**Kick-off: self-driving folding wheelchair**

Our dealers supply hospitals, airports and care homes. These customers lose staff time fetching empty chairs and pushing riders along the same routes. They want a folding powered wheelchair that the rider steers by hand, that helps avoid obstacles, and that drives itself back to its waiting place when empty. We expect to sell 100 a year.

**What it must do**
- Carry a rider of 113 kg at 6 km/h, and climb and hold on a 6 degree ramp.
- Run for 8 hours on a charge, moving for about half of that time. The system voltage is 36 V, to suit the dealers' service equipment.
- Stop and hold by itself if power fails. The rider and an attendant must both have a way to stop it.
- Roll freely by hand when the drive is off, pushed by an attendant or by the rider.

**Size and mass**
- Pass an 800 mm clear doorway. Stay under 1,000 mm long when ready to ride.
- Fold to under 500 mm wide without tools and with the wheels left on.
- Weigh no more than 30 kg, because staff lift it into vans.

**What it must fit**
- Rear tyres are the 37-540 size that dealers stock.
- The seat takes our stock cushion, 410 x 325 x 55 mm.

**Conditions**
- Indoor floors, pavements, wet ground and light rain.
- It will go through the ISO 7176 tests for stability and brakes.

**Money**
- Works cost: 7,000 euros a chair.
- Tooling: 50,000 euros in all, recovered over five years.

Dealers do the servicing. A battery must be exchangeable at the dealer's bench in minutes, and a wheel must come off with ordinary spanners. Processes and suppliers are open.

---

**What the ramp and the rider ask for**

I size for 113 kg of rider and 33 kg of chair, which is 1,432 N. On 6 degrees the slope takes 150 N and rolling drag about 21 N. At a wheel radius of 305 mm that is 171 x 0.305 / 2 = 26 N m per driven wheel. Holding still takes 23 N m per wheel.

If the casters lift, each rear wheel carries half of everything, 716 N. The seat carries 1,000 N and the footplate 110 N. For anything tall I assume a 60 N push from a careless hand.

**Folding decides where the motors go**

A rigid frame is lighter, but it can't meet the folded width with its wheels on. I choose two side frames joined by crossed braces. The seat rails ride on the braces and drop into hooks on the upper rails. Folding brings the sides 237 mm closer, until the two footrest stubs meet.

Motors on the frame would sit between the side tubes, which end only 135 mm apart, face to face. That leaves 67 mm a side for motor, gears and brake. So motors, gears, drivers and most of the battery go inside the rear wheels. Steering is by the speed difference of the two wheels, and the front runs on swivelling casters.

**Reaching 26 N m inside a spoked wheel**

A direct-drive motor needs no gears and rolls freely. But torque grows roughly with diameter squared times length. Scaled from a 70 x 10 mm motor of 0.75 N m, a 200 mm stator would need a stack about 42 mm long and weigh over 3 kg. Two of the small motors weigh 0.53 kg, so I gear them.

One spur stage of 25:1 on an 18-tooth, module 1 pinion would need a wheel 450 mm across. Two stages fit:
- Both pinions drive one 150-tooth gear, 8.33:1.
- Its sun of 24 teeth drives three planets in a ring of 72, another 3:1.

With 94% efficiency, 2 x 0.75 x 25 x 0.94 gives 35 N m rated. At the 1.48 N m motor limit it is 70 N m. At 6 km/h the wheel turns at 52 rpm and the motors at 1,300 rpm.

The three-armed housing turns with the wheel. One arm holds the battery and the other two hold a driver board each. Motor current therefore never crosses a rotating contact. A capsule slip ring in the axle carries only the shared supply and the charging current, limited to 3 A, and signals.

**Holding, rolling free and parking**

Each motor shaft has a spring-applied brake of 1.3 N m. Without power each wheel holds 2 x 1.3 x 25 = 65 N m, against 23 needed. Those brakes would also block pushing, so the release must lie between them and the frame.

I let the ring gear turn on a reaction disc. A sprung plunger in the axle block locks the disc in one of twelve holes, 48 mm from the axle. At peak torque it sees 70 / 0.048 = 1.46 kN. This acts 4.75 mm from the plunger's body and bends the 8 mm pin with 138 MPa. Drawn out, it frees the wheel, and its switch stops the drives. The motor brakes no longer act then, so hand-operated toggle locks press a shoe into each tyre.

The axle carries no drive torque, only bending. At the block's face the wheel gives 716 N x 69 mm = 49 N m, and the plunger's force, through the disc's bearing, 1.46 kN x 18.5 mm = 27 N m. In the 20 mm steel axle, less its flats and bore, that is at most 111 MPa.

**Keeping it from going over backwards**

I estimate the loaded centre of mass 136 mm ahead of the axle and 642 mm high. Peak thrust of 2 x 70 / 0.305 = 459 N gives 295 N m of overturning moment against 195 N m of weight. The drives can therefore lift the casters. Swing-out arms put rollers 299 mm behind the axle and 41 mm off the floor, which catch the chair at 8 degrees. Fixed arms would stop an attendant from tilting the chair over a kerb, so these stow below the lower rails.

**A light frame from tube**

The 30 kg limit decides the frame material. Aluminium tube of 28 x 2.8 weighs 0.60 kg/m; steel of 28 x 1.5 weighs 0.98. The upper rail, taken as a simple beam with 250 N at each hook, reaches about 31 MPa at its worst drilled section. The 28 mm tubes also take 22 mm back posts and footrest tubes inside. The posts are steel.

**Sensors, computer and controls**

The left armrest carries a lidar at the front and one at the rear, with a camera and screen on a mast between them. Keeping them on one side means one hub and one lead. The joystick, power button and stop button are on the right. The computer, modem and third battery sit in a box behind the backrest. Its aluminium chassis cools the computer, and its plastic cover lets the antennas work.

From the handle ends the rider's stop button is nearly half a metre ahead, too far for an attendant. A second one therefore sits on the rear of the box's cover, about 180 mm below the handle ends. A knee can catch it there; the chair then stops and holds.

**Where the tooling money goes**

At 100 chairs a year, tube is bent or sawn and then welded, plate is laser cut, and hub parts are turned and milled. Outside gears are hobbed and the ring gear is broached.

The wheel shells are large, and 2,000 are needed in five years. Two moulds at an assumed 20,000 euros each add 20 euros a shell. That leaves 10,000 euros for jigs and broaches, too little for pod moulds as well, so the pods are printed in PA12. Moulding asks for draft and even walls of 2.5 mm in the shells; printing lets the pods have pillars and pockets without draft.

Motors, brakes, bearings, slip rings, plungers, packs, sensors, tyres and spokes are bought.

**Leads that survive folding**

One lead leaves each wheel through the hollow axle, is clipped to the rear tube and plugs in under the box. Sensor and joystick leads run inside the armrest tubes. Those that cross behind the backrest have slack. The stop line runs through both stop buttons and both plunger switches, and opening it drops the brakes.

**Building and servicing**

Frames are welded, aged and coated first, then joined by the braces. Each wheel is built from the motor case outwards: motors, sun gear, axle, planets, inner shell, boards, outer shell, flange, then rim and spokes. The ring gear and battery follow.

At the dealer, two screws open the battery hatch and the pack comes out between the spokes. A wheel is held by one M16 nut, and its lead's plug passes through the nut and the axle block. The wires of the plunger's switch share that plug and would have to be taken out of it first, so they end in a plug of their own at the switch. Pulled off there, its 8 mm pass the nut's 14.4 mm bore beside the 5 mm lead. The clip on the rear tube has a slit eye, which lets both leads out sideways.

**Check against the brief**

- Rider of 113 kg: strength not shown. The static stresses worked out are 31 MPa in the upper rail, 111 in the axle and 138 in the plunger's pin, without notches, shocks or the axle nut's preload. With these, axle, rail and welds are to be worked out for fatigue before release, then tested.
- 6 degree ramp: met by calculation, 35 N m against 26, and 65 against 23 for holding. The 35 assumes that the closed housing sheds the motors' heat, to be tested on a long climb.
- 6 km/h: to be tested on a low battery.
- 8 hours: to be tested. Three packs at 36 V hold 540 Wh, charged to nine tenths, which allows 61 W. Electronics take 26 W, and driving half the time about 24 W, before converter and brake losses. Continuous driving would last under seven hours.
- 36 V: met.
- Avoiding obstacles and driving back alone: missed to the right with a rider aboard, until item 2 below is built and tested. For the rest, sensors and computer are there; to be tested.
- Doorway: met, 687 mm over the hub caps.
- Length: met, about 890 mm with the anti-tip arms out.
- Folded: met, 450 mm, no tools, wheels on. The cushion and backrest pad come off and the footplate flips up first.
- Mass: missed. I estimate 33 kg.
- Stopping: met without power by the brakes, 65 N m a wheel against 23 on the ramp, as long as both plungers are in; for the rider by the stop button on the right armrest, and for an attendant by the one on the box.
- Rolling by hand: met by the plungers; push effort to be tested.
- 37-540 tyres and stock cushion: met, with a 540 mm bead seat and a sling 364 mm wide under the 325 mm cushion.
- Light rain: to be tested. The wheels, the box and both pods have gaskets.
- Floors, pavements and wet ground: to be tested, with the grip of tyres and lock shoes in the wet.
- ISO 7176: stability missed while the chair can drive with its anti-tip arms stowed, until item 1 below is built and tested. The rest is to be tested.
- Dealer service: met for the wheel batteries. The box's battery lies behind eight screws, so its exchange is to be timed. Wheel removal with spanners alone: met.
- Cost: not costed. Printed pods, laser-cut plate and only two moulds serve it. All parts and work must be priced against the 7,000 euros before release.
- Tooling: 50,000 euros not shown to suffice; moulds, jigs and broaches need quotes.

One weak spot stays open: driver boards and motor brakes are reached only by unlacing the wheel. The buyer must be asked whether dealers can work that way; if not, the outer shell needs hatches over them. The rest must change in any case. None of it is in the model that follows yet, and all three items hold up its release:

1. Nothing senses whether the anti-tip arms are out. A switch on each must keep the stop line open until its arm is locked out; with the arms stowed, the chair can then only be pushed. The switch's place is to be worked out: the arm's lock drops in when it is stowed too, so a switch on the lock alone can't tell the two apart.
2. With a rider aboard, the front lidar sees little to the right. Another goes under the joystick pod, at the cost of 1 W and a lead. The hub's four ports are taken, so the lead's way to the computer is to be worked out.
3. The mass needs another round of work: 3 kg must go. Aluminium back posts and caster forks, thinner guards and thinner collecting gears would save about 1.5 kg and are to be worked out for strength; the other half is still to be found.

design.py (build123d, millimetres) builds the pieces and their assembly, and ends with product, the parts list, where each made piece names the folder of its shop programs. Its other words: bodies: what moves as one, the first standing still; joins: how the copies of a body hold; joints: a tree, each at 0 in the pose drawn; stops: copies that meet at the end of a range; loops: pins that close a linkage; couples: gears, screws, belts and cables; rolls: how it runs on the floor; cables: drawn only; order: each copy with the way it comes from, and how far; show: about six seconds of the product at work; along: threaded on before the wire is fixed; slings: cloth or cord fast to two bodies; carries: the load of its use; yearly: how many are made in a year; spec: the ratings, loads, sizes and flows of such a product; drives: what moves each axis; tools: tool points with their payload. Part 1 of 5:

FILE: design.py
"""Autonomous wheelchair: a folding active chair with two self-contained motor wheels and a navigation kit.

x points to the rear, y to the rider's right, z up; the origin lies on the floor under the rear axle.
s is -1 for the left side and +1 for the right. Inside a wheel, z points outboard and x along the battery arm.
"""

import functools
import math

from build123d import *


SIDES = (-1, 1)
LOW = (Align.CENTER, Align.CENTER, Align.MIN)
HIGH = (Align.CENTER, Align.CENTER, Align.MAX)
EX, EY, EZ = Vector(1, 0, 0), Vector(0, 1, 0), Vector(0, 0, 1)
PITCH = {3: 0.5, 4: 0.7, 5: 0.8, 6: 1, 8: 1.25, 10: 1.5}  # ISO metric coarse
TAP_DRILL = {3: 2.5, 4: 3.3, 5: 4.2, 6: 5, 8: 6.8, 10: 8.5}
CLEAR = {3: 3.4, 4: 4.5, 5: 5.5, 6: 6.6}
PILOT = {2.9: 2.3}  # for thread-forming screws
RIVET_NUTS, RIVET_HEAD = {5: (7, 8, 11.9, 6.4), 6: (9, 10, 13.9, 7.4)}, 0.6  # reduced head: hole, spot face, body and neck length
CLINCH_NUTS = {4: (5.4, 7.9, 2), 6: (8.7, 11, 4)}  # hole, body and its height
GROMMET_HOLE, GROMMET_BORE = 12, 8
DOWEL_GRIP, BEARING_GRIP = 0.03, 0.02  # interference on the diameter
LEAD_IN = 0.4


def sin(a):
    return math.sin(math.radians(a))


def cos(a):
    return math.cos(math.radians(a))


def tan(a):
    return math.tan(math.radians(a))


def polar(r, a, z=0):
    return Vector(r * cos(a), r * sin(a), z)


def spot(r, a):
    return (r * cos(a), r * sin(a))


def at(point, z=EZ, x=None):
    """The place of a piece whose own z points along z."""
    return Plane(origin=point, x_dir=x, z_dir=z).location


def turned(angle):
    return Rot(0, 0, angle)


FLIP = Rot(180, 0, 0)

# ---------------------------------------------------------------- side frames
FRAME_Y = 200  # tube centres from the middle of the chair
RAIL_Z, LOWER_Z, POST_X = 450, 260, 62
TUBE_D, TUBE_WALL = 28, 2.8  # takes a 22 tube inside
LOWER_D, STRUT_D, THICK_WALL, INNER_D, THIN_WALL = 25, 20, 3, 22, 2
KNEE_X, KNEE_R, LEG_RAKE, LEG_LEAN, LEG_LEN = -452, 70, 13, 5.5, 268
REAR_FOOT, REAR_TOP = 238, 520
LOWER_BEND_X, LOWER_BEND_R, LOWER_AIM_Z = -335, 70, 163
STRUT_ON_LEG, STRUT_AIM_Z = 176, 156
POST_BOLTS_Z, BLOCK_BOLTS_Z, BLOCK_BOLTS_X = (474, 506), (300, 330), (-12, 24)
HOOKS_X, GUARD_SCREWS_X, LOCK_X, LOCK_BOLTS = (-276, -20), (-230, -80), -333, 10
LOCK_BOLTS_X = (LOCK_X - LOCK_BOLTS, LOCK_X + LOCK_BOLTS)
HANGER_BOLT = 240  # along the leg from the knee
CLIP_Z, CLIP_H, CLIP_EYE, CLIP_WALL, CLIP_REACH = 398, 10, 12, 1.5, 21.5  # cable clips on the rear tubes

# ---------------------------------------------------------------- swing-away anti-tip arms
# Each lies stowed under its lower rail. For riding it is swung inward through half a turn, and its rollers then catch the chair at 8 degrees of pitch.
TIP_TILT, TIP_SOCKET_Z, TIP_STEM, TIP_LEN, TIP_BEND_R, TIP_END, TIP_SWING = 15, 300, 87, 300, 70, 17, 180
TIP_SOCKET_X, TIP_SOCKET_W, TIP_SOCKET_H, TIP_STEP, TIP_BORE, TIP_STOP, TIP_ROLLER = (-18, 26), 36, 62, 6, 28.2, (5, 32), (50, 14)

# ---------------------------------------------------------------- casters
CASTER_X, CASTER_Y, CASTER_R, CASTER_W, TRAIL = -432, 232, 67, 36, 40
HOUSING_D, HOUSING_Z, HOUSING_H, CASTER_SEATS = 40, 142, 68, (1, 47)  # lower faces of the two bearings
FORK_T, FORK_IN, FORK_R, FORK_W, FORK_EYE, CROWN_Z = 5, 48, 7.5, 36, 12, 134
STEM_HEAD, STEM_FLATS, CASTER_HUB_W = 4, 17, 32

# ---------------------------------------------------------------- folding brace
BRACE_X, BRACE_Y, SEAT_Z, ARM, ARM_OFF = -155, 170, 452, 20, 11
SEAT_RAIL_D, SEAT_RAIL_LEN, BARREL_D, BARREL_LEN = 25, 390, 25, 120
BRACE_Z = (LOWER_Z + SEAT_Z) / 2
ARM_HALF = math.hypot(BRACE_Y, BRACE_Z - LOWER_Z)
ARM_ANGLE = math.degrees(math.atan2(BRACE_Z - LOWER_Z, BRACE_Y))
LUG_T, LUG_R, LUG_PLAY = 8, 11, 0.15
LINK_ON_ARM, LINK_Z, LINK_T, LINK_W, LINK_EYE, LINK_LUG_T, WASHER_T = 70, 392, 3, 15, 9, 5, 1.6
LINK_LEN = math.hypot(FRAME_Y - LINK_ON_ARM * cos(ARM_ANGLE), LINK_Z - BRACE_Z - LINK_ON_ARM * sin(ARM_ANGLE))
LINK_X = ARM_OFF + ARM / 2 + WASHER_T  # from the brace's middle
FOLD = 45.3  # until the two foot stubs meet
HOOK_T, HOOK_DROP, HOOK_PLAY = 8, 22, 0.25

# ---------------------------------------------------------------- seat, back and footrest
CLOTH, SLING_HALF, SLING_SCREWS, BATTEN_W, BATTEN_T = 1.5, 182, tuple(range(-180, 181, 72)), 14, 2
WEBBING_W = 20  # sewn along the edges of both slings
SLING_Z = SEAT_Z + SEAT_RAIL_D / 2
CUSHION_FRONT, CUSHION_REAR, CUSHION_W, CUSHION_H = -378, 30, 324, 54
POST_FOOT, POST_KINK_Z, RECLINE, KINK_R, POST_LEN, HANDLE_R, HANDLE_DIP, HANDLE_LEN = 420, 545, 15, 80, 232, 40, 28, 108
BACK_FROM, BACK_TO, BACK_WRAP, BACK_TAB, BACK_SCREWS, PAD_T = -60, 180, 20, 10, (25, 85, 145), 24
FOOT_ON_LEG, HANGER_TOP, HANGER_HOLES = 400, 195, (210, 225, 240)
STUB_D, STUB_Y, FOOT_PIVOT_Y = 24, (119, 176), 131  # the hinge of the footplate
FOOT_SPRING, FOOT_SPRINGS, FOOT_STACK, FOOT_SHIM = (16, 8.2, 0.6, 1.05), 5, 4, (8, 14, 1)  # DIN 2093 B; 320 N give the hinge 1 N m of friction
BAR_W, BAR_H, BAR_T, BAR_Y = 30, 25, 2.5, (-146, 142)
PLATE_FRONT, PLATE_REAR, PLATE_HALF, PLATE_REAR_HALF, PLATE_LIP = -20, 40, 116, 104, 13
STRAP_ON_LEG, STRAP_W, STRAP_T, STRAP_SAG = 145, 48, 2.5, 74

# ---------------------------------------------------------------- guards and armrests
GUARD_Y, GUARD_T, GUARD_R, GUARD_FOOT, GUARD_REAR, GUARD_TAB = FRAME_Y + TUBE_D / 2, 3, 320, 438, 80, (-104, 4)
FENDER_T, FENDER_W, FENDER_ARC = 2, 28, (80, 150)
BEAM_W, BEAM_H, BEAM_R, BEAM_Z, BEAM_FRONT, BEAM_REAR = 30, 20, 3, 642, -250, {-1: 200, 1: 112}
BEAM_Y = GUARD_Y + GUARD_T + BEAM_W / 2
BEAM_POST_X = POST_X + (BEAM_Z - POST_KINK_Z) * tan(RECLINE)
BEAM_GUARD_X, BEAM_PAD_X, BEAM_POD_X, BEAM_SEAT_X = (-85, -15), (-140, 20), (-236, -200), 178
ARM_PAD = (-178, 48, 35, 10)  # front, rear, width, height
ARM_POST, ARM_POST_Z = 20, (455, 656)  # behind the guard
POD_W, POD_WALL, TUB_WALL, POD_REAR, POD_FLOOR, POD_SPLIT, POD_TOP = 56, 2.5, 4, -184, 628, 652.2, 663
POD_FRONT, DECK_Z, DECK_X = {-1: -372, 1: -412}, 680, (-385, -322)
POD_SCREWS = {-1: (-322, -216), 1: (-388, -216)}
POD_SCREW_Y, POD_DRAIN_X, POD_FOAM, POD_FOAM_FITTED = 21, -256, (3, 1.5), 1  # screws, bosses, drain and gasket of the pods
STICK_X, STICK_PIVOT, STICK_BALL, STICK_TOP, STICK_SWING, STICK_SCREWS = -352, 672, 20, 750, 20, 18
BUTTON_X, STOP_X, STOP_Z, USB_HUB, USB_HUB_X = -286, -272, 642, (44, 28, 10), -290
POD_BOARD_X, POD_BOARD_Z, POD_BOARD, POD_BOARD_HOLES = -346, 636.5, (70, 34), (62, 26)
POD_PLUGS = {"bus": (29, 0), "stick": (21, -9), "power": (21, 2), "stop": (21, 10)}
LIDAR, LIDAR_SCREWS, FRONT_LIDAR_X, REAR_LIDAR_X, SEAT_X = 39, 14, -342, 213, (166, 237)
MAST_X, MAST_T, MAST_R, MAST_Y, MAST_W, MAST_STEM, MAST_FOOT, MAST_NECK, MAST_TOP = -282, 5, 7.5, -210, 72, 28, 78, 690, 806
CAMERA, CAMERA_Z, SCREEN, SCREEN_Z, MAST_SCREW_Y = (18, 86, 55), 783, (12, 92, 58), 723, 22

# ---------------------------------------------------------------- parking locks: a toggle presses a shoe into the tyre
LOCK_Z, LOCK_BLOCK, LOCK_BLOCK_FOOT, LOCK_PIVOTS, LOCK_T, LOCK_EYE, LOCK_SUNK = 419, (84, 28, 32), -10, 23, 8, 11, 13.5
CRANK_R, ROCKER_R, SHOE_R, SHOE_SET, SHOE_D, SHOE_LEN, LOCK_HANDLE = 20, 34, 55, 3, 14, 80, 85
CRANK_OPEN, ROCKER_OPEN, HANDLE_OPEN, LOCK_SWING = -85, -98, 175, 60  # crank and link end 8 degrees past straight
LOCK_PIN, LOCK_PIN_R, LOCK_PIN_ANGLE, LOCK_LINK_T, LOCK_LINK_W, SHIM_T = (6, 24), 18, 135, 5, 13, 0.5
DISC_SPRING, DISC_SPRINGS, DISC_SQUEEZE = (16, 8.2, 0.4, 0.9), 3, 0.8  # DIN 2093 C: outside, inside, thickness, free height

# ---------------------------------------------------------------- computer box
BOX_X, BOX_Y, BOX_Z, BOX_T, COVER_T, COVER_R, BOX_FLANGE = (160, 270), (35, GUARD_Y + GUARD_T + 2.5), (445, 572), 2.5, 2.5, 12, 22
BOX_ARM_X, BOX_ARM_Z, BOX_SCREWS_Y, BOX_SCREW_Z = 48, (462, 518), (65, 190), 460
STAY_T, STAY_X, STAY_END, STAY_SCREW = 4, (52, 80, 150, 182), 22, (172, 473)
SOCKET_X, SOCKETS_Y, SOCKETS_D = 183, (58, 86, 114, 142, 170), (16, 9, 16, 16, 9)  # charger, left wheel, sensors, joystick, right wheel
HUB_BOARD_AT, HUB_BOARD, HUB_BOARD_HOLES, STANDOFF_H = (228, 115), (62, 120), (54, 112), 8
HUB_PLUGS = {"charger": (-25, -42), "left wheel": (-25, -24), "pack": (-25, -10.5), "computer": (-25, 2), "joystick": (-25, 20), "right wheel": (-25, 41), "sensors": (-13, 49), "stop": (22.5, 27)}
COMPUTER, COMPUTER_HOLES, BOX_PACK, BOX_PACK_HOLES, UNIT_Z = (100, 35, 80), (86, 58), (94, 64, 80), (50, 58), 522
MODEM, MODEM_Y, MODEM_HOLES = (66, 20, 56), 142, (52, 0)
REAR_STOP = (142, 535)  # y and z of the attendant's stop button, on the rear of the box's cover

# ---------------------------------------------------------------- motor wheel: rim, spokes and housing
WHEEL_R, WHEEL_Y, TYRE_W, ARM_CLOCK = 305, 283, 37, -64
RIM_IN, RIM_SEAT, RIM_OUT, RIM_W, RIM_BED, RIM_WALL = 254, 270, 276, 26, 2.5, 1.5  # ETRTO 540 bead seat
PUSH_R, PUSH_D, PUSH_WALL, PUSH_Z, PUSH_ANGLES, STANDOFF_D = 261, 18, 1.5, 35, range(0, 360, 60), 10
SPOKE_D, SPOKE_Z, SPOKE_RIM_Z, SPOKE_PAIR, SPOKE_SPREAD, SPOKE_ANGLES, VALVE_ANGLE = 2, 51.5, 8.5, 4, 20, range(30, 390, 60), 40
VALVE_D, VALVE_LEN, TAPE_T = 8, 38, 0.6  # Schrader valve of 35 with its cap, and the rim tape
OUTER_LIP, INNER_LIP, LIP_Z, CAP_T, CAP_BOSS, CAP_SCREW_R, CAP_SCREWS = (52, 61), (67, 75), 55, 2.5, (45, 3), 56.5, (0, 120, 240)
TIP_R, FLANK_R, TIP_ROUND, CROTCH_R, ARMS = 238, 300, 22, 100, (0, 120, 240)
SHELL_WALL, SHELL_DRAFT, SHELL_EDGE, SHELL_APEX, SHELL_SLOPE, SHELL_FLAT, SHELL_GAP = 2.5, 5, 7, 58.4, 0.212, 43.6, 0.65
OUTER_HOLE_R, INNER_HOLE_R, INNER_LAND_R, GASKET_T, GASKET_W = 39, 76.5, 80, 2, 4
LID_X, LID_SIZE, LID_R, LID_T, LID_SCREWS, LID_STOP_D, LID_PILOT = 144, (152, 83), 17, 3, 70.5, 6, 2.4  # the battery's hatch
FOAM_T, FOAM_FITTED, COLLAR_R, COLLAR_FOAM, FLANGE_FOAM, FLANGE_GAP, LIP_SEAL = 3, 2, 79.5, (152, 161), (80, 92), 1.3, (126, 134.6, 1.5)  # seals
PACK_PAD = (50, 25, 4.1)  # hook-and-loop under the pack
TIP_SCREWS = [Vector(221, side * 33).rotate(Axis.Z, arm) for arm in ARMS for side in SIDES]
SHELL_POSTS = [polar(85, a) for a in (60, 180, 300)]
SHELL_SCREW_SEAT, TIP_SCREW_SEAT = 35, 4.5  # screws, bosses and ribs of the shells

# ---------------------------------------------------------------- motor wheel: drive
# Case, carrier plate and both spoke flanges are screwed into one hub, which turns with the housing and the rim.
# The planets roll in a ring gear that a plunger in the axle block holds still; with the plunger drawn, the chair can be pushed.
FINE_M, PINION_TEETH, COLLECTOR_TEETH = 1, 18, 150
COARSE_M, SUN_TEETH, PLANET_TEETH, RING_TEETH, BACKLASH = 1.5, 24, 24, 72, 0.1
MOTOR_R, PLANET_R = FINE_M * (PINION_TEETH + COLLECTOR_TEETH) / 2, COARSE_M * (SUN_TEETH + PLANET_TEETH) / 2
RATIO = COLLECTOR_TEETH / PINION_TEETH * RING_TEETH / SUN_TEETH
MOTOR_ANGLES = (120, 240)
AXLE_D, AXLE_FLATS, AXLE_BORE, AXLE_END, AXLE_THREAD_Z, AXLE_FLATS_Z = 20, 17, 8.5, -116, -95, -68
SLIP_RING, SLIP_ROTOR, SLIP_RING_Z = (12.5, 24), (5, 4), 16  # diameter and length; the capsule sits in the axle's outer end
BLOCK_T, BLOCK_R, BLOCK_X, BLOCK_Z, BLOCK_RELIEF, BLOCK_TOP_X = 28, 28, (-28, 52), (266, 363), 18, 8  # the axle block
BLOCK_FACE = FRAME_Y + BLOCK_T / 2 - WHEEL_Y
DISC_BEARING_Z, MAIN_BEARING_Z, OUTER_BEARING_Z, BEARING_W, BEARING_LIP_R, BEARING_WAY = -55, -9, 38, 9, 15.5, 37.4  # three 6904
RING_Z, RING_R, RING_W, RING_SCREW_R, RING_SCREWS = -42, 64, 12, 60, range(0, 360, 60)
DISC_Z, DISC_BOSS_R, DISC_RIM_Z, DISC_R, DISC_SPIGOT, DISC_ROOM_R, DISC_RECESS, SEAL_Z = -57, 55.5, -49, 66.5, 2, 56.5, (24, 40, -50), -46
FREEWHEEL_R, FREEWHEEL_ANGLE, CATCH_ANGLES, CATCH_D, CATCH_DEPTH = 48, 71, range(15, 375, 30), 8.2, 7.5
FLANGE_SCREW_R, NECK_SCREW_R, NECK_SCREWS, NECK_PILOT, LEAD_HOLE = 71, 24, range(0, 360, 90), (40.5, 3), (32.5, 45, 8)  # the lead's hole: radius, angle, diameter
LEAD_BUSH = (6.4, LEAD_HOLE[2], 5, 10, 0.8)  # bore, outside, length, flange and its thickness
PLATE_Z, CASE_Z, GEAR_ROOM_Z, CASE_DECK, STATOR_Z, MOTOR_FLOOR, CASE_TOP = -29, -22, -13, -10, -7, 11.5, 17.5
CASE_R, CASE_CHORD, LOBE_R, LOBE_CHORD, CAN_R, GEAR_ROOM_R, CASE_HUB_R, CASE_RIB, CASE_POST_R = 91, 81, 46, 122, 38.5, 77.5, 28, 6, 5
RIB_TOP, PLATE_BORE, PLATE_POCKETS = 2, 41, (49, 78, 4)
CASE_SCREWS = [(polar(MOTOR_R, m) + polar(41.2, m + side * 68)) for m in MOTOR_ANGLES for side in SIDES] + [polar(85, side * 32) for side in SIDES]
CASE_DOWELS = [polar(85, side * 76) for side in SIDES]
SUN_Z, GEAR_Z, GEAR_W, GEAR_BORE, GEAR_FLATS, GEAR_HOLES = -41, -21, 7, 30, 28, (6, 46, 40)
BRAKE_D, BRAKE_H, BRAKE_PCD, BRAKE_SCREWS, SHAFT_FLAT, SHAFT_END = 56, 14, 48, (60, 180, 300), 3, 25
LEAD_R, LEAD_SLOT_W, STATOR_CLOCK, PHASE_ANGLES = 30, 5, 170, (-20, 0, 20)
PACK_CORNERS, CELL_R, PACK_W, CRADLE_Y = [(94, -21), (195, 0), (94, 21)], 11, 74, 32  # ten 21700 cells, stacked three deep at the hub
DRIVER_PLUGS = {"pack": (-34, -20), "phases": (-33, 0), "hall": (-35, 19), "brake": (-26, 30), "bus in": (-6, -31), "bus out": (-6, 31)}
DRIVER_X, DRIVER_Z, DRIVER, DRIVER_HOLES, BOARD_T = 167, -7, (80, 70), (72, 62), 1.6

# ---------------------------------------------------------------- index plungers
PLUNGER_PIN, PLUNGER_STROKE, PLUNGER_OUT, PLUNGER_PITCH = 8, 8, 7.5, 1.5
FREEWHEEL_PLUNGER, TIP_PLUNGER = (16, 38, 19, 12, 30), (12, 11, 14, 10, 20)  # thread, its length, across flats, body's height, knob

# ---------------------------------------------------------------- frameless motor 70 x 10
MOTOR_OD, MOTOR_STACK, MOTOR_LEN, MOTOR_GAP_D, MOTOR_GAP, MOTOR_BORE = 70, 10, 20, 51, 0.6, 40
MOTOR_RIM, MOTOR_SLOTS, MOTOR_POLES, MOTOR_BOARD, MOTOR_WIRE = 2, 18, 20, 2.5, 1.8
BEARINGS = {"696": (6, 15, 5), "688": (8, 16, 5), "608": (8, 22, 7), "6001": (12, 28, 8), "6904": (20, 37, 9)}


# ================================================================ features that many pieces share
def hole(point, along, d, depth, **more):
    """A drilled hole; more may hold tap and tap_depth, ream, countersink, or seat where a head bears in the drill's point."""
    return dict(at=Vector(point), along=Vector(along).normalized(), d=d, depth=depth, **more)


def cross(point, along, d, span):
    """A hole right through a tube whose axis passes through point."""
    return hole(Vector(point) - Vector(along).normalized() * (span / 2 + 1), along, d, span + 4)


def cope(point, along, d, span):
    """The fish-mouth where a tube of diameter d passes through point."""
    return hole(Vector(point) - Vector(along).normalized() * span / 2, along, d, span)


def tapped(point, along, size, depth):
    return hole(point, along, TAP_DRILL[size], round(depth + 3 * PITCH[size], 1), tap=size, tap_depth=depth)


def plunger_hole(point, along, plunger, wall):
    """Tapped right through a wall, for an index plunger."""
    return hole(point, along, plunger[0] - PLUNGER_PITCH, wall + 6, tap=plunger[0], tap_depth=wall + 3.5, pitch=PLUNGER_PITCH)


def rivet_hole(point, along, size):
    """For a blind rivet nut whose head lies flush with a tube's face at point."""
    d, spot_face, _, _ = RIVET_NUTS[size]
    return [hole(point, along, d, 6), hole(point, along, spot_face, RIVET_HEAD)]


def drill_point(d, r):
    """How much deeper the 140 degree point of a drill reaches at radius r."""
    return (d / 2 - r) / tan(70)


def drilled(holes):
    """What a list of holes takes away."""
    out = []
    for h in holes:
        mouth = Plane(h["at"], z_dir=h["along"])
        out.append(Solid.make_cylinder(h.get("ream", h["d"]) / 2, h["depth"], mouth))
        if "tap" in h:
            out.append(Solid.make_cylinder(h["tap"] / 2, h["tap_depth"], mouth))
        if "seat" in h:
            out.append(Solid.make_cone(h["d"] / 2, 0, drill_point(h["d"], 0), mouth.offset(h["depth"])))
        if "countersink" in h:
            out.append(Solid.make_cone(h["countersink"] / 2, 0, h["countersink"] / 2, mouth))
    return out


def lead_in(point, along, d):
    """What the chamfer at the mouth of a bore takes away."""
    return Solid.make_cone(d / 2 + LEAD_IN, d / 2 - LEAD_IN, 2 * LEAD_IN, Plane(point, z_dir=along))


def broken(*corners):
    """An outline of (r, z) corners; a third number chamfers that corner."""
    out = []
    for k, corner in enumerate(corners):
        here = Vector(corner[:2])
        if len(corner) == 2:
            out.append(corner)
            continue
        for other in (corners[k - 1], corners[(k + 1) % len(corners)]):
            p = here + (Vector(other[:2]) - here).normalized() * corner[2]
            out.append((round(p.X, 3), round(p.Y, 3)))
    return out


def half_section(points):
    with BuildSketch(Plane.XZ) as sketch:
        Polygon(*points, align=None)
    return sketch.sketch


def sleeve_profile(bore, outside, length):
    return broken((bore / 2, 0), (outside / 2, 0, 0.2), (outside / 2, length, 0.2), (bore / 2, length))


def revolved(points):
    with BuildPart() as piece:
        revolve(half_section(points), Axis.Z)
    return piece.part


def bent_tube(corners, radii, d, wall):
    """A tube along straight runs, with a bend of the given radius at each inner corner."""
    with BuildPart() as tube:
        with BuildLine() as path:
            start = corners[0]
            for before, corner, after, radius in zip(corners, corners[1:], corners[2:], radii):
                a, b = (corner - before).normalized(), (after - corner).normalized()
                run = radius * tan(a.get_angle(b) / 2)
                Line(start, corner - a * run)
                TangentArc(corner - a * run, corner + b * run, tangent=a)
                start = corner + b * run
            Line(start, corners[-1])
        with BuildSketch(Plane(corners[0], z_dir=corners[1] - corners[0])):
            Circle(d / 2)
            Circle(d / 2 - wall, mode=Mode.SUBTRACT)
        sweep(path=path.wire())
    return tube.part


def ring_section(d, wall):
    with BuildSketch() as sketch:
        Circle(d / 2)
        Circle(d / 2 - wall, mode=Mode.SUBTRACT)
    return sketch.sketch


def box_section(w, h, wall, r):
    with BuildSketch() as sketch:
        RectangleRounded(w, h, r)
        RectangleRounded(w - 2 * wall, h - 2 * wall, max(r - wall, 0.5), mode=Mode.SUBTRACT)
    return sketch.sketch


def teeth(module, count, root, tip, thinning, steps=2):
    """The flanks of an involute gear with one tooth on +x, at 20 degrees of pressure, as runs of points."""
    pitch, flanks = module * count / 2, []
    base = pitch * cos(20)
    involute = lambda r: math.degrees(math.tan(a := math.acos(min(base / r, 1))) - a)
    half = math.degrees((math.pi * module / 2 - thinning) / 2 / pitch) + involute(pitch)
    radii = [root + (tip - root) * k / steps for k in range(steps + 1)]
    for k in range(count):
        flanks.append([spot(r, k * 360 / count - half + involute(r)) for r in radii])
        flanks.append([spot(r, k * 360 / count + half - involute(r)) for r in radii[::-1]])
    return flanks


def toothed(flanks):
    edges = [Edge.make_three_point_arc(*flank) for flank in flanks]
    edges += [Edge.make_line(a[-1], b[0]) for a, b in zip(flanks, flanks[1:] + flanks[:1])]
    return Face(Wire(edges))


def spur(module, count):
    return toothed(teeth(module, count, module * (count / 2 - 1.25), module * (count / 2 + 1), BACKLASH))


def keyed_hole(d=AXLE_D + 0.04, flats=AXLE_FLATS + 0.04):
    """A bore with two flats; the axle's, unless other sizes are given."""
    with BuildSketch() as sketch:
        Circle(d / 2)
        Rectangle(flats, 2 * d, mode=Mode.INTERSECT)
    return sketch.sketch


def grid(size, centre=(0, 0)):
    """The corners of a pattern of holes."""
    return sorted({(centre[0] + i * size[0] / 2, centre[1] + j * size[1] / 2) for i in SIDES for j in SIDES})


# ================================================================ side frames (each tube's origin: where it meets the rear tube or the leg)
def leg_up(s):
    return Vector(sin(LEG_RAKE), s * cos(LEG_RAKE) * sin(LEG_LEAN), cos(LEG_RAKE) * cos(LEG_LEAN))


def on_leg(s, down):
    return Vector(KNEE_X, s * FRAME_Y, RAIL_Z) - leg_up(s) * down


def leg_out(s):
    """Square to the leg, pointing outboard."""
    return (EY * s - leg_up(s) * leg_up(s).dot(EY * s)).normalized()


def caster_point(s, z):
    return Vector(CASTER_X, s * CASTER_Y, z)


def post_point(s, z):
    return Vector(POST_X, s * FRAME_Y, z)


def front_tube_path(s):
    zero = post_point(s, RAIL_Z)
    return [EX * -4, on_leg(s, 0) - zero, on_leg(s, LEG_LEN) - zero]


def front_tube_holes(s):
    return [
        cope((0, 0, 0), EZ, TUBE_D, 40),
        *[cross(EX * (x - POST_X), -EZ, CLEAR[6], TUBE_D) for x in LOCK_BOLTS_X],
        *[h for x in GUARD_SCREWS_X for h in rivet_hole((x - POST_X, s * TUBE_D / 2, 0), EY * -s, 5)],
        cross(on_leg(s, HANGER_BOLT) - post_point(s, RAIL_Z), -leg_out(s), CLEAR[6], TUBE_D),
    ]


@functools.cache
def make_front_tube_right():
    with BuildPart() as tube:
        add(bent_tube(front_tube_path(1), [KNEE_R], TUBE_D, TUBE_WALL))
        add(drilled(front_tube_holes(1)), mode=Mode.SUBTRACT)
    return tube.part


def mirrored(right):
    with BuildPart() as left:
        add(right)
        mirror(about=Plane.XZ, mode=Mode.REPLACE)
    return left.part


def make_front_tube_left():
    return mirrored(make_front_tube_right())


def lower_rail_path(s):
    knee, aim = EX * (LOWER_BEND_X - POST_X), caster_point(s, LOWER_AIM_Z) - post_point(s, LOWER_Z)
    return [EX * -4, knee, aim + (knee - aim).normalized() * 8]


def lower_rail_holes(s):
    return [
        cope((0, 0, 0), EZ, TUBE_D, 40),
        cope(caster_point(s, LOWER_AIM_Z + 10) - post_point(s, LOWER_Z), EZ, HOUSING_D, 70),
        *[cross(EX * (x - POST_X), EZ, CLEAR[6], LOWER_D) for x in BLOCK_BOLTS_X],
    ]


@functools.cache
def make_lower_rail_right():
    with BuildPart() as tube:
        add(bent_tube(lower_rail_path(1), [LOWER_BEND_R], LOWER_D, THICK_WALL))
        add(drilled(lower_rail_holes(1)), mode=Mode.SUBTRACT)
    return tube.part


def make_lower_rail_left():
    return mirrored(make_lower_rail_right())


STRUT_RUN = caster_point(1, STRUT_AIM_Z) - on_leg(1, STRUT_ON_LEG)
STRUT_ENDS = (2, round(STRUT_RUN.length) - 16)


def strut_place(s):
    run = Vector(STRUT_RUN.X, s * STRUT_RUN.Y, STRUT_RUN.Z)
    return Plane(on_leg(s, STRUT_ON_LEG), x_dir=EZ - run * (run.Z / run.length**2), z_dir=run)


def strut_holes(s):
    place = strut_place(s)
    way = lambda v: place.to_local_coords(place.origin + v)
    return [
        cope(way(leg_up(s) * -10), way(leg_up(s)), TUBE_D, 80),
        cope(place.to_local_coords(caster_point(s, STRUT_AIM_Z + 25)), way(EZ), HOUSING_D, 90),
        hole((-STRUT_D / 2 - 1, 0, STRUT_RUN.length / 2), EX, 3, 6),  # vent for welding
    ]


@functools.cache
def make_strut_right():
    with BuildPart() as strut:
        extrude(ring_section(STRUT_D, THICK_WALL).moved(Pos(0, 0, STRUT_ENDS[0])), STRUT_ENDS[1] - STRUT_ENDS[0])
        add(drilled(strut_holes(1)), mode=Mode.SUBTRACT)
    return strut.part


def make_strut_left():
    return mirrored(make_strut_right())


REAR_TUBE_HOLES = [cross(EZ * (z - REAR_FOOT), EY, CLEAR[6], TUBE_D) for z in POST_BOLTS_Z] + [cross(EZ * (z - REAR_FOOT), EX, CLEAR[6], TUBE_D) for z in BLOCK_BOLTS_Z]

POST_SEAT = hole(EZ * (REAR_TOP - REAR_FOOT), -EZ, INNER_D, REAR_TOP - POST_FOOT + 6, ream=INNER_D + 0.5)  # takes the coated back post


@functools.cache
def make_rear_tube():
    with BuildPart() as tube:
        extrude(ring_section(TUBE_D, TUBE_WALL), REAR_TOP - REAR_FOOT)
        add(drilled([*REAR_TUBE_HOLES, POST_SEAT]), mode=Mode.SUBTRACT)
    return tube.part


# seats for two 6001 bearings
STEM_SEAT = (BEARINGS["6001"][1] - BEARING_GRIP) / 2
CASTER_HOUSING = broken(
    (STEM_SEAT, 0, 0.5), (HOUSING_D / 2, 0, 1), (HOUSING_D / 2, HOUSING_H, 1), (STEM_SEAT, HOUSING_H, 0.5),
    (STEM_SEAT, CASTER_SEATS[1]), (11.5, CASTER_SEATS[1]), (11.5, CASTER_SEATS[0] + 8), (STEM_SEAT, CASTER_SEATS[0] + 8),
)


def make_caster_housing():
    return revolved(CASTER_HOUSING)


def lug_outline(reach, tube_d, bore):
    """A lug with its eye at the origin, notched for the tube that lies reach away along x."""
    with BuildSketch() as sketch:
        Circle(LUG_R)
        Rectangle(reach - tube_d / 4, 2 * LUG_R, align=(Align.MIN, Align.CENTER))
        with Locations((reach, 0)):
            Circle(tube_d / 2, mode=Mode.SUBTRACT)
        Circle(bore / 2, mode=Mode.SUBTRACT)
    return sketch.sketch


def make_pivot_lug():
    with BuildPart() as lug:
        extrude(lug_outline(FRAME_Y - BRACE_Y, LOWER_D, 10), LUG_T)  # 10 H7 for the bush
    return lug.part


def make_link_lug():
    with BuildPart() as lug:
        extrude(lug_outline(RAIL_Z - LINK_Z, TUBE_D, 8.2), LINK_LUG_T)
    return lug.part


def axle_block_outline():
    """Seen from the left, about the axle; the corner is cut back for the frame's weld."""
    (x0, x1), (z0, z1) = BLOCK_X, (z - WHEEL_R for z in BLOCK_Z)
    with BuildSketch() as sketch:
        Polygon((x0, z0), (x1 - BLOCK_RELIEF, z0), (x1, z0 + BLOCK_RELIEF), (x1, z1), (BLOCK_TOP_X, z1), (x0, BLOCK_R - 8), align=None)
        fillet(sketch.vertices().sort_by_distance((x0, BLOCK_R))[0], 20)
        fillet(sketch.vertices().sort_by_distance((BLOCK_TOP_X, z1))[0], 12)
    return sketch.sketch


AXLE_BLOCK_HOLES = [
    cope((10, LOWER_Z - WHEEL_R, 0), EX, LOWER_D, 90),
    cope((POST_X, 20, 0), EY, TUBE_D, 100),
    *[tapped((x, BLOCK_Z[0] - WHEEL_R, 0), EY, 6, 19) for x in BLOCK_BOLTS_X],
    *[tapped((BLOCK_X[1], z - WHEEL_R, 0), -EX, 6, 18) for z in BLOCK_BOLTS_Z],
    plunger_hole(polar(FREEWHEEL_R, FREEWHEEL_ANGLE, BLOCK_T / 2), -EZ, FREEWHEEL_PLUNGER, BLOCK_T),
]


@functools.cache
def make_axle_block():
    with BuildPart() as block:
        extrude(axle_block_outline(), BLOCK_T / 2, both=True)
        extrude(keyed_hole().moved(turned(ARM_CLOCK)), BLOCK_T, both=True, mode=Mode.SUBTRACT)
        add(drilled(AXLE_BLOCK_HOLES), mode=Mode.SUBTRACT)
    return block.part


def hook_outline():
    """Origin on the upper rail's axis, x inboard, y up. It cradles the seat rail."""
    reach, rise = FRAME_Y - BRACE_Y, SEAT_Z - RAIL_Z
    with BuildSketch() as sketch:
        Polygon((0, -HOOK_DROP), (reach + 2, -HOOK_DROP), (reach + 15, -14), (reach + 15, -3), (0, -3), align=None)
        fillet(sketch.vertices().group_by(Axis.Y)[0], 3)
        Circle(TUBE_D / 2, mode=Mode.SUBTRACT)
        with Locations((reach, rise + HOOK_PLAY)):
            Circle(SEAT_RAIL_D / 2 + HOOK_PLAY, mode=Mode.SUBTRACT)
    return sketch.sketch


def make_seat_hook():
    with BuildPart() as hook:
        extrude(hook_outline(), HOOK_T, dir=EZ)
    return hook.part


ARM_POST_OFF = (TUBE_D - ARM_POST) / 2  # its outer face lies against the guard
ARM_POST_HOLES = [cope((0, -ARM_POST_OFF, 0), EX, TUBE_D, 30), cross(EZ * (BEAM_Z - RAIL_Z), EY, CLEAR[6], ARM_POST)]


def make_arm_post():
    """Welded on the upper rail, whose axis lies at z = 0; +y is outboard."""
    foot, top = (z - RAIL_Z for z in ARM_POST_Z)
    with BuildPart() as post:
        extrude(box_section(ARM_POST, ARM_POST, THIN_WALL, BEAM_R).moved(Pos(0, 0, foot)), top - foot)
        add(drilled(ARM_POST_HOLES), mode=Mode.SUBTRACT)
    return post.part


def make_cable_clip():
    """It snaps on a tube from +x and has its eye on that side."""
    with BuildPart() as clip:
        with BuildSketch():
            Circle(TUBE_D / 2 + CLIP_WALL)
            with Locations((CLIP_REACH, 0)):
                Circle(CLIP_EYE / 2 + CLIP_WALL)
                Circle(CLIP_EYE / 2, mode=Mode.SUBTRACT)
                Rectangle(CLIP_EYE, 3, align=(Align.MIN, Align.CENTER), mode=Mode.SUBTRACT)  # the leads are pressed in here
            Circle(TUBE_D / 2 - 0.1, mode=Mode.SUBTRACT)
            Rectangle(TUBE_D, TUBE_D - 3, align=(Align.MAX, Align.CENTER), mode=Mode.SUBTRACT)
        extrude(amount=CLIP_H / 2, both=True)
    return clip.part


# ================================================================ anti-tip arms (origin in the middle of the socket, z up its bore, x to the rear)
TIP_WAY = Vector(-cos(TIP_TILT), 0, -sin(TIP_TILT))  # level, as stowed
TIP_AXLE, TIP_STOP_Z, TIP_TOP = TIP_WAY * TIP_LEN - EZ * TIP_STEM, TIP_SOCKET_H / 2 - TIP_STEP + TIP_STOP[0] / 2, TIP_SOCKET_H / 2 + 13
TIP_PATH = [EZ * TIP_TOP, EZ * -TIP_STEM, TIP_AXLE + TIP_WAY * TIP_END]
TIP_ARM_HOLES = [cross((0, 0, 0), EX, CATCH_D, TUBE_D), cross(EZ * TIP_STOP_Z, EY, TIP_STOP[0], TUBE_D), cross(TIP_AXLE, EY, 8.1, TUBE_D)]
TIP_LOCK_HOLE = plunger_hole(EX * TIP_SOCKET_X[1], -EX, TIP_PLUNGER, TIP_SOCKET_X[1] - TIP_BORE / 2)


@functools.cache
def make_tip_arm():
    with BuildPart() as arm:
        add(bent_tube(TIP_PATH, [TIP_BEND_R], TUBE_D, TUBE_WALL))
        add(drilled(TIP_ARM_HOLES), mode=Mode.SUBTRACT)
    return arm.part


def tip_socket_outline():
    with BuildSketch() as sketch:
        with Locations((sum(TIP_SOCKET_X) / 2, 0)):
            RectangleRounded(TIP_SOCKET_X[1] - TIP_SOCKET_X[0], TIP_SOCKET_W, 9)
    return sketch.sketch


@functools.cache
def make_tip_socket():
    """Welded to the rear tube. The arm's stop pin rides on the step and meets its wall at both ends of the swing."""
    with BuildPart() as socket:
        extrude(tip_socket_outline(), TIP_SOCKET_H / 2, both=True)
        Cylinder(TIP_BORE / 2, TIP_SOCKET_H, mode=Mode.SUBTRACT)
        with Locations((TIP_STOP[0] / 2, 0, TIP_SOCKET_H / 2 - TIP_STEP)):
            Box(TIP_SOCKET_W, TIP_SOCKET_W, TIP_STEP, align=(Align.MAX, Align.CENTER, Align.MIN), mode=Mode.SUBTRACT)
        add([*drilled([TIP_LOCK_HOLE]), lead_in(EZ * -TIP_SOCKET_H / 2, EZ, TIP_BORE)], mode=Mode.SUBTRACT)
    return socket.part


def make_tip_roller():
    r, w = TIP_ROLLER[0] / 2, TIP_ROLLER[1]
    return revolved(broken((4.1, 0), (9, 0), (10, 3), (r - 6, 3), (r - 5, 0), (r, 0, 2), (r, w, 2), (r - 5, w), (r - 6, w - 3), (10, w - 3), (9, w), (4.1, w)))


def make_spring_pin():
    """ISO 8752, as it sits in its hole."""
    d, length = TIP_STOP
    with BuildPart() as pin:
        revolve(half_section(sleeve_profile(d - 2, d, length)), Axis.Z)
        Box(d, 0.6, length, align=(Align.MIN, Align.CENTER, Align.MIN), mode=Mode.SUBTRACT)
    return pin.part


# ================================================================ folding brace
ARM_END = ARM_HALF - 5
BRACE_ARM_HOLES = [
    *[cope((0, 0, e * ARM_HALF), EX, SEAT_RAIL_D, 30) for e in SIDES],
    dict(cross((0, 0, 0), EX, 9.8, ARM), ream=10),
    cross((0, 0, LINK_ON_ARM), EX, 8.2, ARM),
]


@functools.cache
def make_brace_arm():
    with BuildPart() as arm:
        extrude(box_section(ARM, ARM, THICK_WALL, 3), ARM_END, both=True)
        add(drilled(BRACE_ARM_HOLES), mode=Mode.SUBTRACT)
    return arm.part


SEAT_RAIL_HOLES = [h for z in SLING_SCREWS for h in rivet_hole((SEAT_RAIL_D / 2, 0, z), -EX, 5)]


def make_seat_rail():
    with BuildPart() as rail:
        extrude(ring_section(SEAT_RAIL_D, THICK_WALL), SEAT_RAIL_LEN / 2, both=True)
        add(drilled(SEAT_RAIL_HOLES), mode=Mode.SUBTRACT)
    return rail.part


BARREL = broken((0, -BARREL_LEN / 2), (BARREL_D / 2, -BARREL_LEN / 2, 1), (BARREL_D / 2, BARREL_LEN / 2, 1), (0, BARREL_LEN / 2))
BARREL_HOLES = [tapped((0, 0, e * BARREL_LEN / 2), EZ * -e, 6, 15) for e in SIDES]


def make_pivot_barrel():
    with BuildPart() as barrel:
        revolve(half_section(BARREL), Axis.Z)
        add(drilled(BARREL_HOLES), mode=Mode.SUBTRACT)
    return barrel.part


def link_outline():
    with BuildSketch() as sketch:
        Rectangle(LINK_LEN, LINK_W, align=(Align.MIN, Align.CENTER))
        with Locations((0, 0), (LINK_LEN, 0)):
            Circle(LINK_EYE)
            Circle(4.1, mode=Mode.SUBTRACT)
    return sketch.sketch


def make_folding_link():
    with BuildPart() as link:
        extrude(link_outline(), LINK_T)
    return link.part


# ================================================================ casters (origin on the stem's axis, at the floor)
def fork_leg():
    """One leg seen from the side, below the bend."""
    top, eye = CROWN_Z - FORK_R, Vector(-TRAIL, CASTER_R)
    with BuildSketch() as sketch:
        Polygon((FORK_W / 2, top), (-FORK_W / 2, top), (-FORK_W / 2, top - 16), eye + polar(FORK_EYE, 148), eye + polar(FORK_EYE, 320), (FORK_W / 2, top - 16), align=None)
        with Locations(eye):
            Circle(FORK_EYE)
            Circle(4.1, mode=Mode.SUBTRACT)
    return sketch.sketch


def u_section(inside, t, r, depth):
    """A channel of sheet that opens downward, with the web's underside at y = 0."""
    with BuildSketch() as sketch:
        with Locations((0, -depth)):
            RectangleRounded(inside + 2 * t, 2 * (depth + t), r + t)
            RectangleRounded(inside, 2 * depth, r, mode=Mode.SUBTRACT)
            Rectangle(2 * inside, 4 * depth, align=(Align.CENTER, Align.MAX), mode=Mode.SUBTRACT)
    return sketch.sketch


def make_caster_fork():
    with BuildPart() as fork:
        extrude(Plane((0, 0, CROWN_Z), EY, EX) * u_section(FORK_IN, FORK_T, FORK_R, FORK_R + 1), FORK_W / 2, both=True)
        for y in (-FORK_IN / 2, FORK_IN / 2 + FORK_T):
            extrude(Plane((0, y, 0), EX, -EY) * fork_leg(), FORK_T, dir=-EY)
        with Locations((0, 0, CROWN_Z)):
            Cylinder(6.1, 3 * FORK_T, mode=Mode.SUBTRACT)
    return fork.part


STEM_TOP = HOUSING_Z + CASTER_SEATS[1] + 8 - CROWN_Z  # the upper bearing's top face
CASTER_STEM = broken((0, -STEM_HEAD), (11, -STEM_HEAD, 0.5), (11, 0, 0.3), (6, 0), (6, STEM_TOP - 2.5, 0.5), (4, STEM_TOP - 2.5), (4, STEM_TOP + 0.5), (5, STEM_TOP + 0.5), (5, STEM_TOP + 12, 1), (0, STEM_TOP + 12))
STEM_SPACER = sleeve_profile(12.1, 17, HOUSING_Z + CASTER_SEATS[0] - CROWN_Z - FORK_T)
STEM_SLEEVE = sleeve_profile(12.1, 17, CASTER_SEATS[1] - CASTER_SEATS[0] - 8)
CASTER_AXLE_LEN = FORK_IN + 2 * FORK_T - 1
CASTER_AXLE = broken((0, -CASTER_AXLE_LEN / 2), (4, -CASTER_AXLE_LEN / 2, 0.3), (4, CASTER_AXLE_LEN / 2, 0.3), (0, CASTER_AXLE_LEN / 2))
CASTER_AXLE_HOLES = [tapped((0, 0, e * CASTER_AXLE_LEN / 2), EZ * -e, 5, 12) for e in SIDES]
WHEEL_SPACER = sleeve_profile(8.1, 12, (FORK_IN - CASTER_HUB_W) / 2)
WHEEL_SLEEVE = sleeve_profile(8.1, 12, CASTER_HUB_W - 14)


def make_caster_stem():
    with BuildPart() as stem:
        revolve(half_section(CASTER_STEM), Axis.Z)
        with Locations(*[(0, side * (STEM_FLATS / 2 + 2), 0) for side in SIDES]):
            Box(STEM_FLATS, 4, STEM_HEAD, align=HIGH, mode=Mode.SUBTRACT)  # a spanner holds it while the nut is tightened
    return stem.part


def make_stem_spacer():
    return revolved(STEM_SPACER)


def make_stem_sleeve():
    return revolved(STEM_SLEEVE)


def make_caster_axle():
    with BuildPart() as axle:
        revolve(half_section(CASTER_AXLE), Axis.Z)
        add(drilled(CASTER_AXLE_HOLES), mode=Mode.SUBTRACT)
    return axle.part


def make_wheel_spacer():
    return revolved(WHEEL_SPACER)


def make_wheel_sleeve():
    return revolved(WHEEL_SLEEVE)


def make_caster_core():
    w, seat = CASTER_HUB_W / 2, BEARINGS["608"][1] / 2 - BEARING_GRIP
    half = [(9, w - 7), (seat, w - 7), (seat, w), (16, w), (20, w - 7), (42, w - 7), (46, w), (50, w)]
    return revolved(half + [(r, -z) for r, z in half[::-1]])


def make_caster_tread():
    with BuildPart() as tread:
        with BuildSketch(Plane.XZ) as section:
            with Locations((50, 0)):
                Rectangle(CASTER_R - 50, CASTER_W, align=(Align.MIN, Align.CENTER))
            fillet(section.vertices().group_by(Axis.X)[-1], 14)
        revolve(axis=Axis.Z)
    return tread.part


def make_plug(d, inside, deep):
    """A hollow polyethylene plug for a round tube that ends at z = 0."""
    sleeve, tip = inside / 2 - 1, inside / 2 + 0.2  # its ribs bend over in the tube
    ribs = [corner for z in (-0.25 * deep, -0.55 * deep, -0.85 * deep) for corner in ((sleeve, z + 0.8), (tip, z + 0.8), (tip, z + 0.4), (sleeve, z))]
    return revolved(broken((0, 3), (d / 2, 3, 1.5), (d / 2, 0), (sleeve, 0), *ribs, (sleeve, -deep), (sleeve - 1.2, -deep), (sleeve - 1.2, 1.6), (0, 1.6)))


# ================================================================ footrest
FOOT_TILT = math.degrees(math.atan2(leg_up(1).X, leg_up(1).Z))
FOOT = Plane((on_leg(1, FOOT_ON_LEG).X, 0, on_leg(1, FOOT_ON_LEG).Z), (cos(FOOT_TILT), 0, -sin(FOOT_TILT)), (sin(FOOT_TILT), 0, cos(FOOT_TILT)))
HANGER_ENDS = (5, FOOT_ON_LEG - HANGER_TOP)
HANGER_DRILLING = [cope((0, 0, 0), (EY.dot(leg_out(1)), 0, EY.dot(leg_up(1))), STUB_D, 36), *[cross(EZ * (FOOT_ON_LEG - h), EX, CLEAR[6], INNER_D) for h in HANGER_HOLES]]


def make_foot_hanger():
    with BuildPart() as tube:
        extrude(ring_section(INNER_D, THIN_WALL).moved(Pos(0, 0, HANGER_ENDS[0])), HANGER_ENDS[1] - HANGER_ENDS[0])
        add(drilled(HANGER_DRILLING), mode=Mode.SUBTRACT)
    return tube.part


FOOT_STUB = broken((0, STUB_Y[0] - FOOT_PIVOT_Y), (STUB_D / 2, STUB_Y[0] - FOOT_PIVOT_Y, 1), (STUB_D / 2, STUB_Y[1] - FOOT_PIVOT_Y, 3), (0, STUB_Y[1] - FOOT_PIVOT_Y))
FOOT_STUB_HOLES = [cross((0, 0, 0), EX, 8.2, STUB_D)]
STUB_FLAT, STUB_FLAT_END = BAR_W / 2 - BAR_T - WASHER_T, 10  # for the friction washers


def make_foot_stub():
    with BuildPart() as stub:
        revolve(half_section(FOOT_STUB), Axis.Z)
        with Locations(*[(side * (STUB_FLAT + 1), 0, STUB_FLAT_END) for side in SIDES]):
            Box(2, STUB_D, STUB_D, align=HIGH, mode=Mode.SUBTRACT)
        add(drilled(FOOT_STUB_HOLES), mode=Mode.SUBTRACT)
    return stub.part


BAR_WEB_END = FOOT_PIVOT_Y - STUB_D / 2  # flipped up, this end stands on the stub
FOOT_BAR_HOLES = [cross((0, FOOT_PIVOT_Y, 0), EX, 8.2, BAR_W)]
BAR_TOP, BAR_HALF, BAR_EAR_TOP = STUB_D / 2 + BAR_T, BAR_W / 2, STUB_D / 2 - 0.5
BAR_SECTION = [(BAR_TOP, -BAR_HALF), (BAR_TOP, BAR_HALF), (BAR_TOP - BAR_H, BAR_HALF), (BAR_TOP - BAR_H, BAR_HALF - BAR_T), (STUB_D / 2, BAR_HALF - BAR_T),
               (STUB_D / 2, BAR_T - BAR_HALF), (BAR_TOP - BAR_H, BAR_T - BAR_HALF), (BAR_TOP - BAR_H, -BAR_HALF)]  # z and x of a stock channel

def make_foot_bar():
    with BuildPart() as bar:
        with BuildSketch(Plane.ZX.offset(BAR_Y[0])):
            Polygon(*BAR_SECTION, align=None)
        extrude(amount=BAR_Y[1] - BAR_Y[0], dir=EY)
        with Locations((0, BAR_WEB_END, BAR_EAR_TOP)):
            Box(BAR_W, BAR_H, BAR_H, align=(Align.CENTER, Align.MIN, Align.MIN), mode=Mode.SUBTRACT)  # leaves the ears of the hinge
        add(drilled(FOOT_BAR_HOLES), mode=Mode.SUBTRACT)
    return bar.part


def footplate_outline():
    """The flat part, up to the bend of the heel lip."""
    with BuildSketch() as sketch:
        half = [(PLATE_FRONT, PLATE_HALF), (PLATE_REAR - 40, PLATE_HALF), (PLATE_REAR - 12, PLATE_REAR_HALF), (PLATE_REAR, PLATE_REAR_HALF)]
        Polygon(*[(x, -y) for x, y in half], *half[::-1], align=None)
        fillet(sketch.vertices().group_by(Axis.X)[0], 8)
        with Locations((PLATE_REAR - 14, 0)):
            with GridLocations(0, 38, 1, 5):
                SlotOverall(26, 8, rotation=90, mode=Mode.SUBTRACT)  # drain slots
    return sketch.sketch


def angle_section(t, r, height):
    """A quarter bend upward from the end of a flat that lies on y = 0 and ends at x = 0, and its flange."""
    with BuildSketch() as sketch:
        with Locations((0, r + t)):
            Circle(r + t)
            Circle(r, mode=Mode.SUBTRACT)
            Rectangle(2 * (r + t), 2 * (r + t), align=(Align.MIN, Align.MAX), mode=Mode.INTERSECT)
        with Locations((r, r + t)):
            Rectangle(t, height - r - t, align=(Align.MIN, Align.MIN))
    return sketch.sketch


def make_footplate():
    with BuildPart() as plate:
        extrude(footplate_outline(), BAR_T, dir=EZ)
        extrude(Plane((PLATE_REAR, 0, 0), EX, -EY) * angle_section(BAR_T, BAR_T, PLATE_LIP), PLATE_REAR_HALF, both=True)
    return plate.part


def make_calf_strap():
    y, r = on_leg(1, STRAP_ON_LEG).Y, TUBE_D / 2 + STRAP_W / 2 * tan(LEG_LEAN)
    with BuildPart() as strap:
        with BuildSketch():
            with BuildLine():
                ThreePointArc((r - 2, -y + 10), (STRAP_SAG, 0), (r - 2, y - 10))
                Line((r - 2, y - 10), (r - 2 + STRAP_T, y - 10 + STRAP_T))
                ThreePointArc((r - 2 + STRAP_T, y - 10 + STRAP_T), (STRAP_SAG + STRAP_T, 0), (r - 2 + STRAP_T, -y + 10 - STRAP_T))
                Line((r - 2 + STRAP_T, -y + 10 - STRAP_T), (r - 2, -y + 10))
            make_face()
            with Locations((0, -y), (0, y)):
                Circle(r + STRAP_T)
                Circle(r, mode=Mode.SUBTRACT)
        extrude(amount=STRAP_W / 2, both=True)
    return strap.part


# ================================================================ seat and back
def seat_sling_outline():
    with BuildSketch() as sketch:
        RectangleRounded(SEAT_RAIL_LEN, 2 * SLING_HALF, 5)
        with Locations(*[(x, s * BRACE_Y) for x in SLING_SCREWS for s in SIDES]):
            Circle(CLEAR[5] / 2, mode=Mode.SUBTRACT)
    return sketch.sketch


def make_seat_sling():
    with BuildPart() as sling:
        extrude(seat_sling_outline(), CLOTH)
    return sling.part


SEAT_WEBBING = (-SEAT_RAIL_LEN / 2, SEAT_RAIL_LEN / 2, SLING_HALF - BRACE_Y, SLING_SCREWS)
BACK_WEBBING = (BACK_SCREWS[0] - 12, BACK_SCREWS[-1] + 12, BACK_TAB, BACK_SCREWS)


def webbing_outline(start, end, edge, screws):
    """It lies flush with the sling's edge, at y = edge, and spreads the pull of the screws through its seams."""
    with BuildSketch() as sketch:
        with Locations(((start + end) / 2, edge - WEBBING_W / 2)):
            RectangleRounded(end - start, WEBBING_W, 5)
        with Locations(*[(x, 0) for x in screws]):
            Circle(CLEAR[5] / 2, mode=Mode.SUBTRACT)
    return sketch.sketch


def make_webbing(sizes):
    with BuildPart() as webbing:
        extrude(webbing_outline(*sizes), CLOTH)
    return webbing.part


def batten_outline(screws):
    with BuildSketch() as sketch:
        SlotCenterPoint(((screws[0] + screws[-1]) / 2, 0), (screws[-1] + 3, 0), BATTEN_W)
        with Locations(*[(x, 0) for x in screws]):
            Circle(CLEAR[5] / 2, mode=Mode.SUBTRACT)
    return sketch.sketch


def make_batten(screws):
    with BuildPart() as batten:
        extrude(batten_outline(screws), BATTEN_T)
    return batten.part


def make_cushion():
    with BuildPart() as cushion:
        with BuildSketch():
            RectangleRounded(CUSHION_REAR - CUSHION_FRONT, CUSHION_W, 36)
        extrude(amount=CUSHION_H)
        fillet(cushion.edges().group_by(Axis.Z)[-1], 16)
        fillet(cushion.edges().group_by(Axis.Z)[0], 8)
    return cushion.part


POST_UP = Vector(sin(RECLINE), 0, cos(RECLINE))
HANDLE_WAY = Vector(cos(HANDLE_DIP), 0, -sin(HANDLE_DIP))
POST_PATH = [EZ * (POST_FOOT - POST_KINK_Z), Vector(0, 0, 0), POST_UP * POST_LEN, POST_UP * POST_LEN + HANDLE_WAY * HANDLE_LEN]
BACK = Plane((POST_X, 0, POST_KINK_Z), (cos(RECLINE), 0, -sin(RECLINE)), POST_UP)
BACK_POST_HOLES = [
    *[cross(EZ * (z - POST_KINK_Z), EY, CLEAR[6], INNER_D) for z in POST_BOLTS_Z],
    cross((BEAM_POST_X - POST_X, 0, BEAM_Z - POST_KINK_Z), EY, CLEAR[6], INNER_D),
    *[h for up in BACK_SCREWS for h in rivet_hole(POST_UP * up - BACK.x_dir * INNER_D / 2, BACK.x_dir, 5)],
]


@functools.cache
def make_back_post():
    with BuildPart() as post:
        add(bent_tube(POST_PATH, [KINK_R, HANDLE_R], INNER_D, THIN_WALL))
        add(drilled(BACK_POST_HOLES), mode=Mode.SUBTRACT)
    return post.part


def make_handle_grip():
    return revolved(broken((0, 3), (13, 3, 2.5), (13, -48, 1), (INNER_D / 2 + 0.1, -48), (INNER_D / 2 + 0.1, 0), (0, 0)))


BACK_STRAIGHT = 4
BACK_SAG_R = (FRAME_Y - BACK_STRAIGHT * cos(BACK_WRAP)) / sin(BACK_WRAP) - INNER_D / 2  # of the sling's rear face


def back_band(near, far):
    """What lies between near and far in front of the back sling's rear face, seen along the posts."""
    with BuildSketch() as sketch:
        with BuildLine():
            for off in (near, far):
                r, sag = INNER_D / 2 + off, []
                for s in SIDES:
                    front, leave = Vector(-r, s * FRAME_Y), Vector(-r * cos(BACK_WRAP), s * (FRAME_Y - r * sin(BACK_WRAP)))
                    sag.append(leave + Vector(sin(BACK_WRAP), -s * cos(BACK_WRAP)) * BACK_STRAIGHT)
                    Line(front + EY * s * BACK_TAB, front)
                    TangentArc(front, leave, tangent=(0, -s))
                    Line(leave, sag[-1])
                ThreePointArc(sag[0], (sag[0].X + (BACK_SAG_R - off) * (1 - cos(BACK_WRAP)), 0), sag[1])
            for s in SIDES:
                Line(*[(-INNER_D / 2 - off, s * (FRAME_Y + BACK_TAB)) for off in (near, far)])
        make_face()
    return sketch.sketch


def make_back_sling():
    with BuildPart() as sling:
        extrude(back_band(0, CLOTH).moved(Pos(0, 0, BACK_FROM)), BACK_TO - BACK_FROM, dir=EZ)
        add(drilled([hole((0, s * FRAME_Y, up), -EX, CLEAR[5], 20) for s in SIDES for up in BACK_SCREWS]), mode=Mode.SUBTRACT)
    return sling.part


def make_back_pad():
    with BuildPart() as pad:
        extrude(back_band(CLOTH, CLOTH + PAD_T).moved(Pos(0, 0, BACK_FROM + 2)), BACK_TO - BACK_FROM + 30, dir=EZ)
        with BuildSketch(Plane.YZ) as front:
            with BuildLine():
                half = FRAME_Y + BACK_TAB - 2
                Polyline((-half, BACK_TO + 2), (-half, BACK_FROM + 4), (half, BACK_FROM + 4), (half, BACK_TO + 2))
                ThreePointArc((half, BACK_TO + 2), (0, BACK_TO + 24), (-half, BACK_TO + 2))
            make_face()
            fillet(front.vertices(), 18)
        extrude(amount=80, both=True, mode=Mode.INTERSECT)
        face_edges = [e for f in pad.faces() if f.normal_at().X < -0.8 for e in f.edges()]
        fillet([e for e in face_edges if face_edges.count(e) == 1], 9)
        with Locations(*[(0, s * (FRAME_Y + 2), BACK_SCREWS[1]) for s in SIDES]):
            Box(INNER_D + 2 * (2 * CLOTH + BATTEN_T + 3), WEBBING_W + 6, BACK_SCREWS[-1] - BACK_SCREWS[0] + 26, mode=Mode.SUBTRACT)  # dents of the battens
    return pad.part
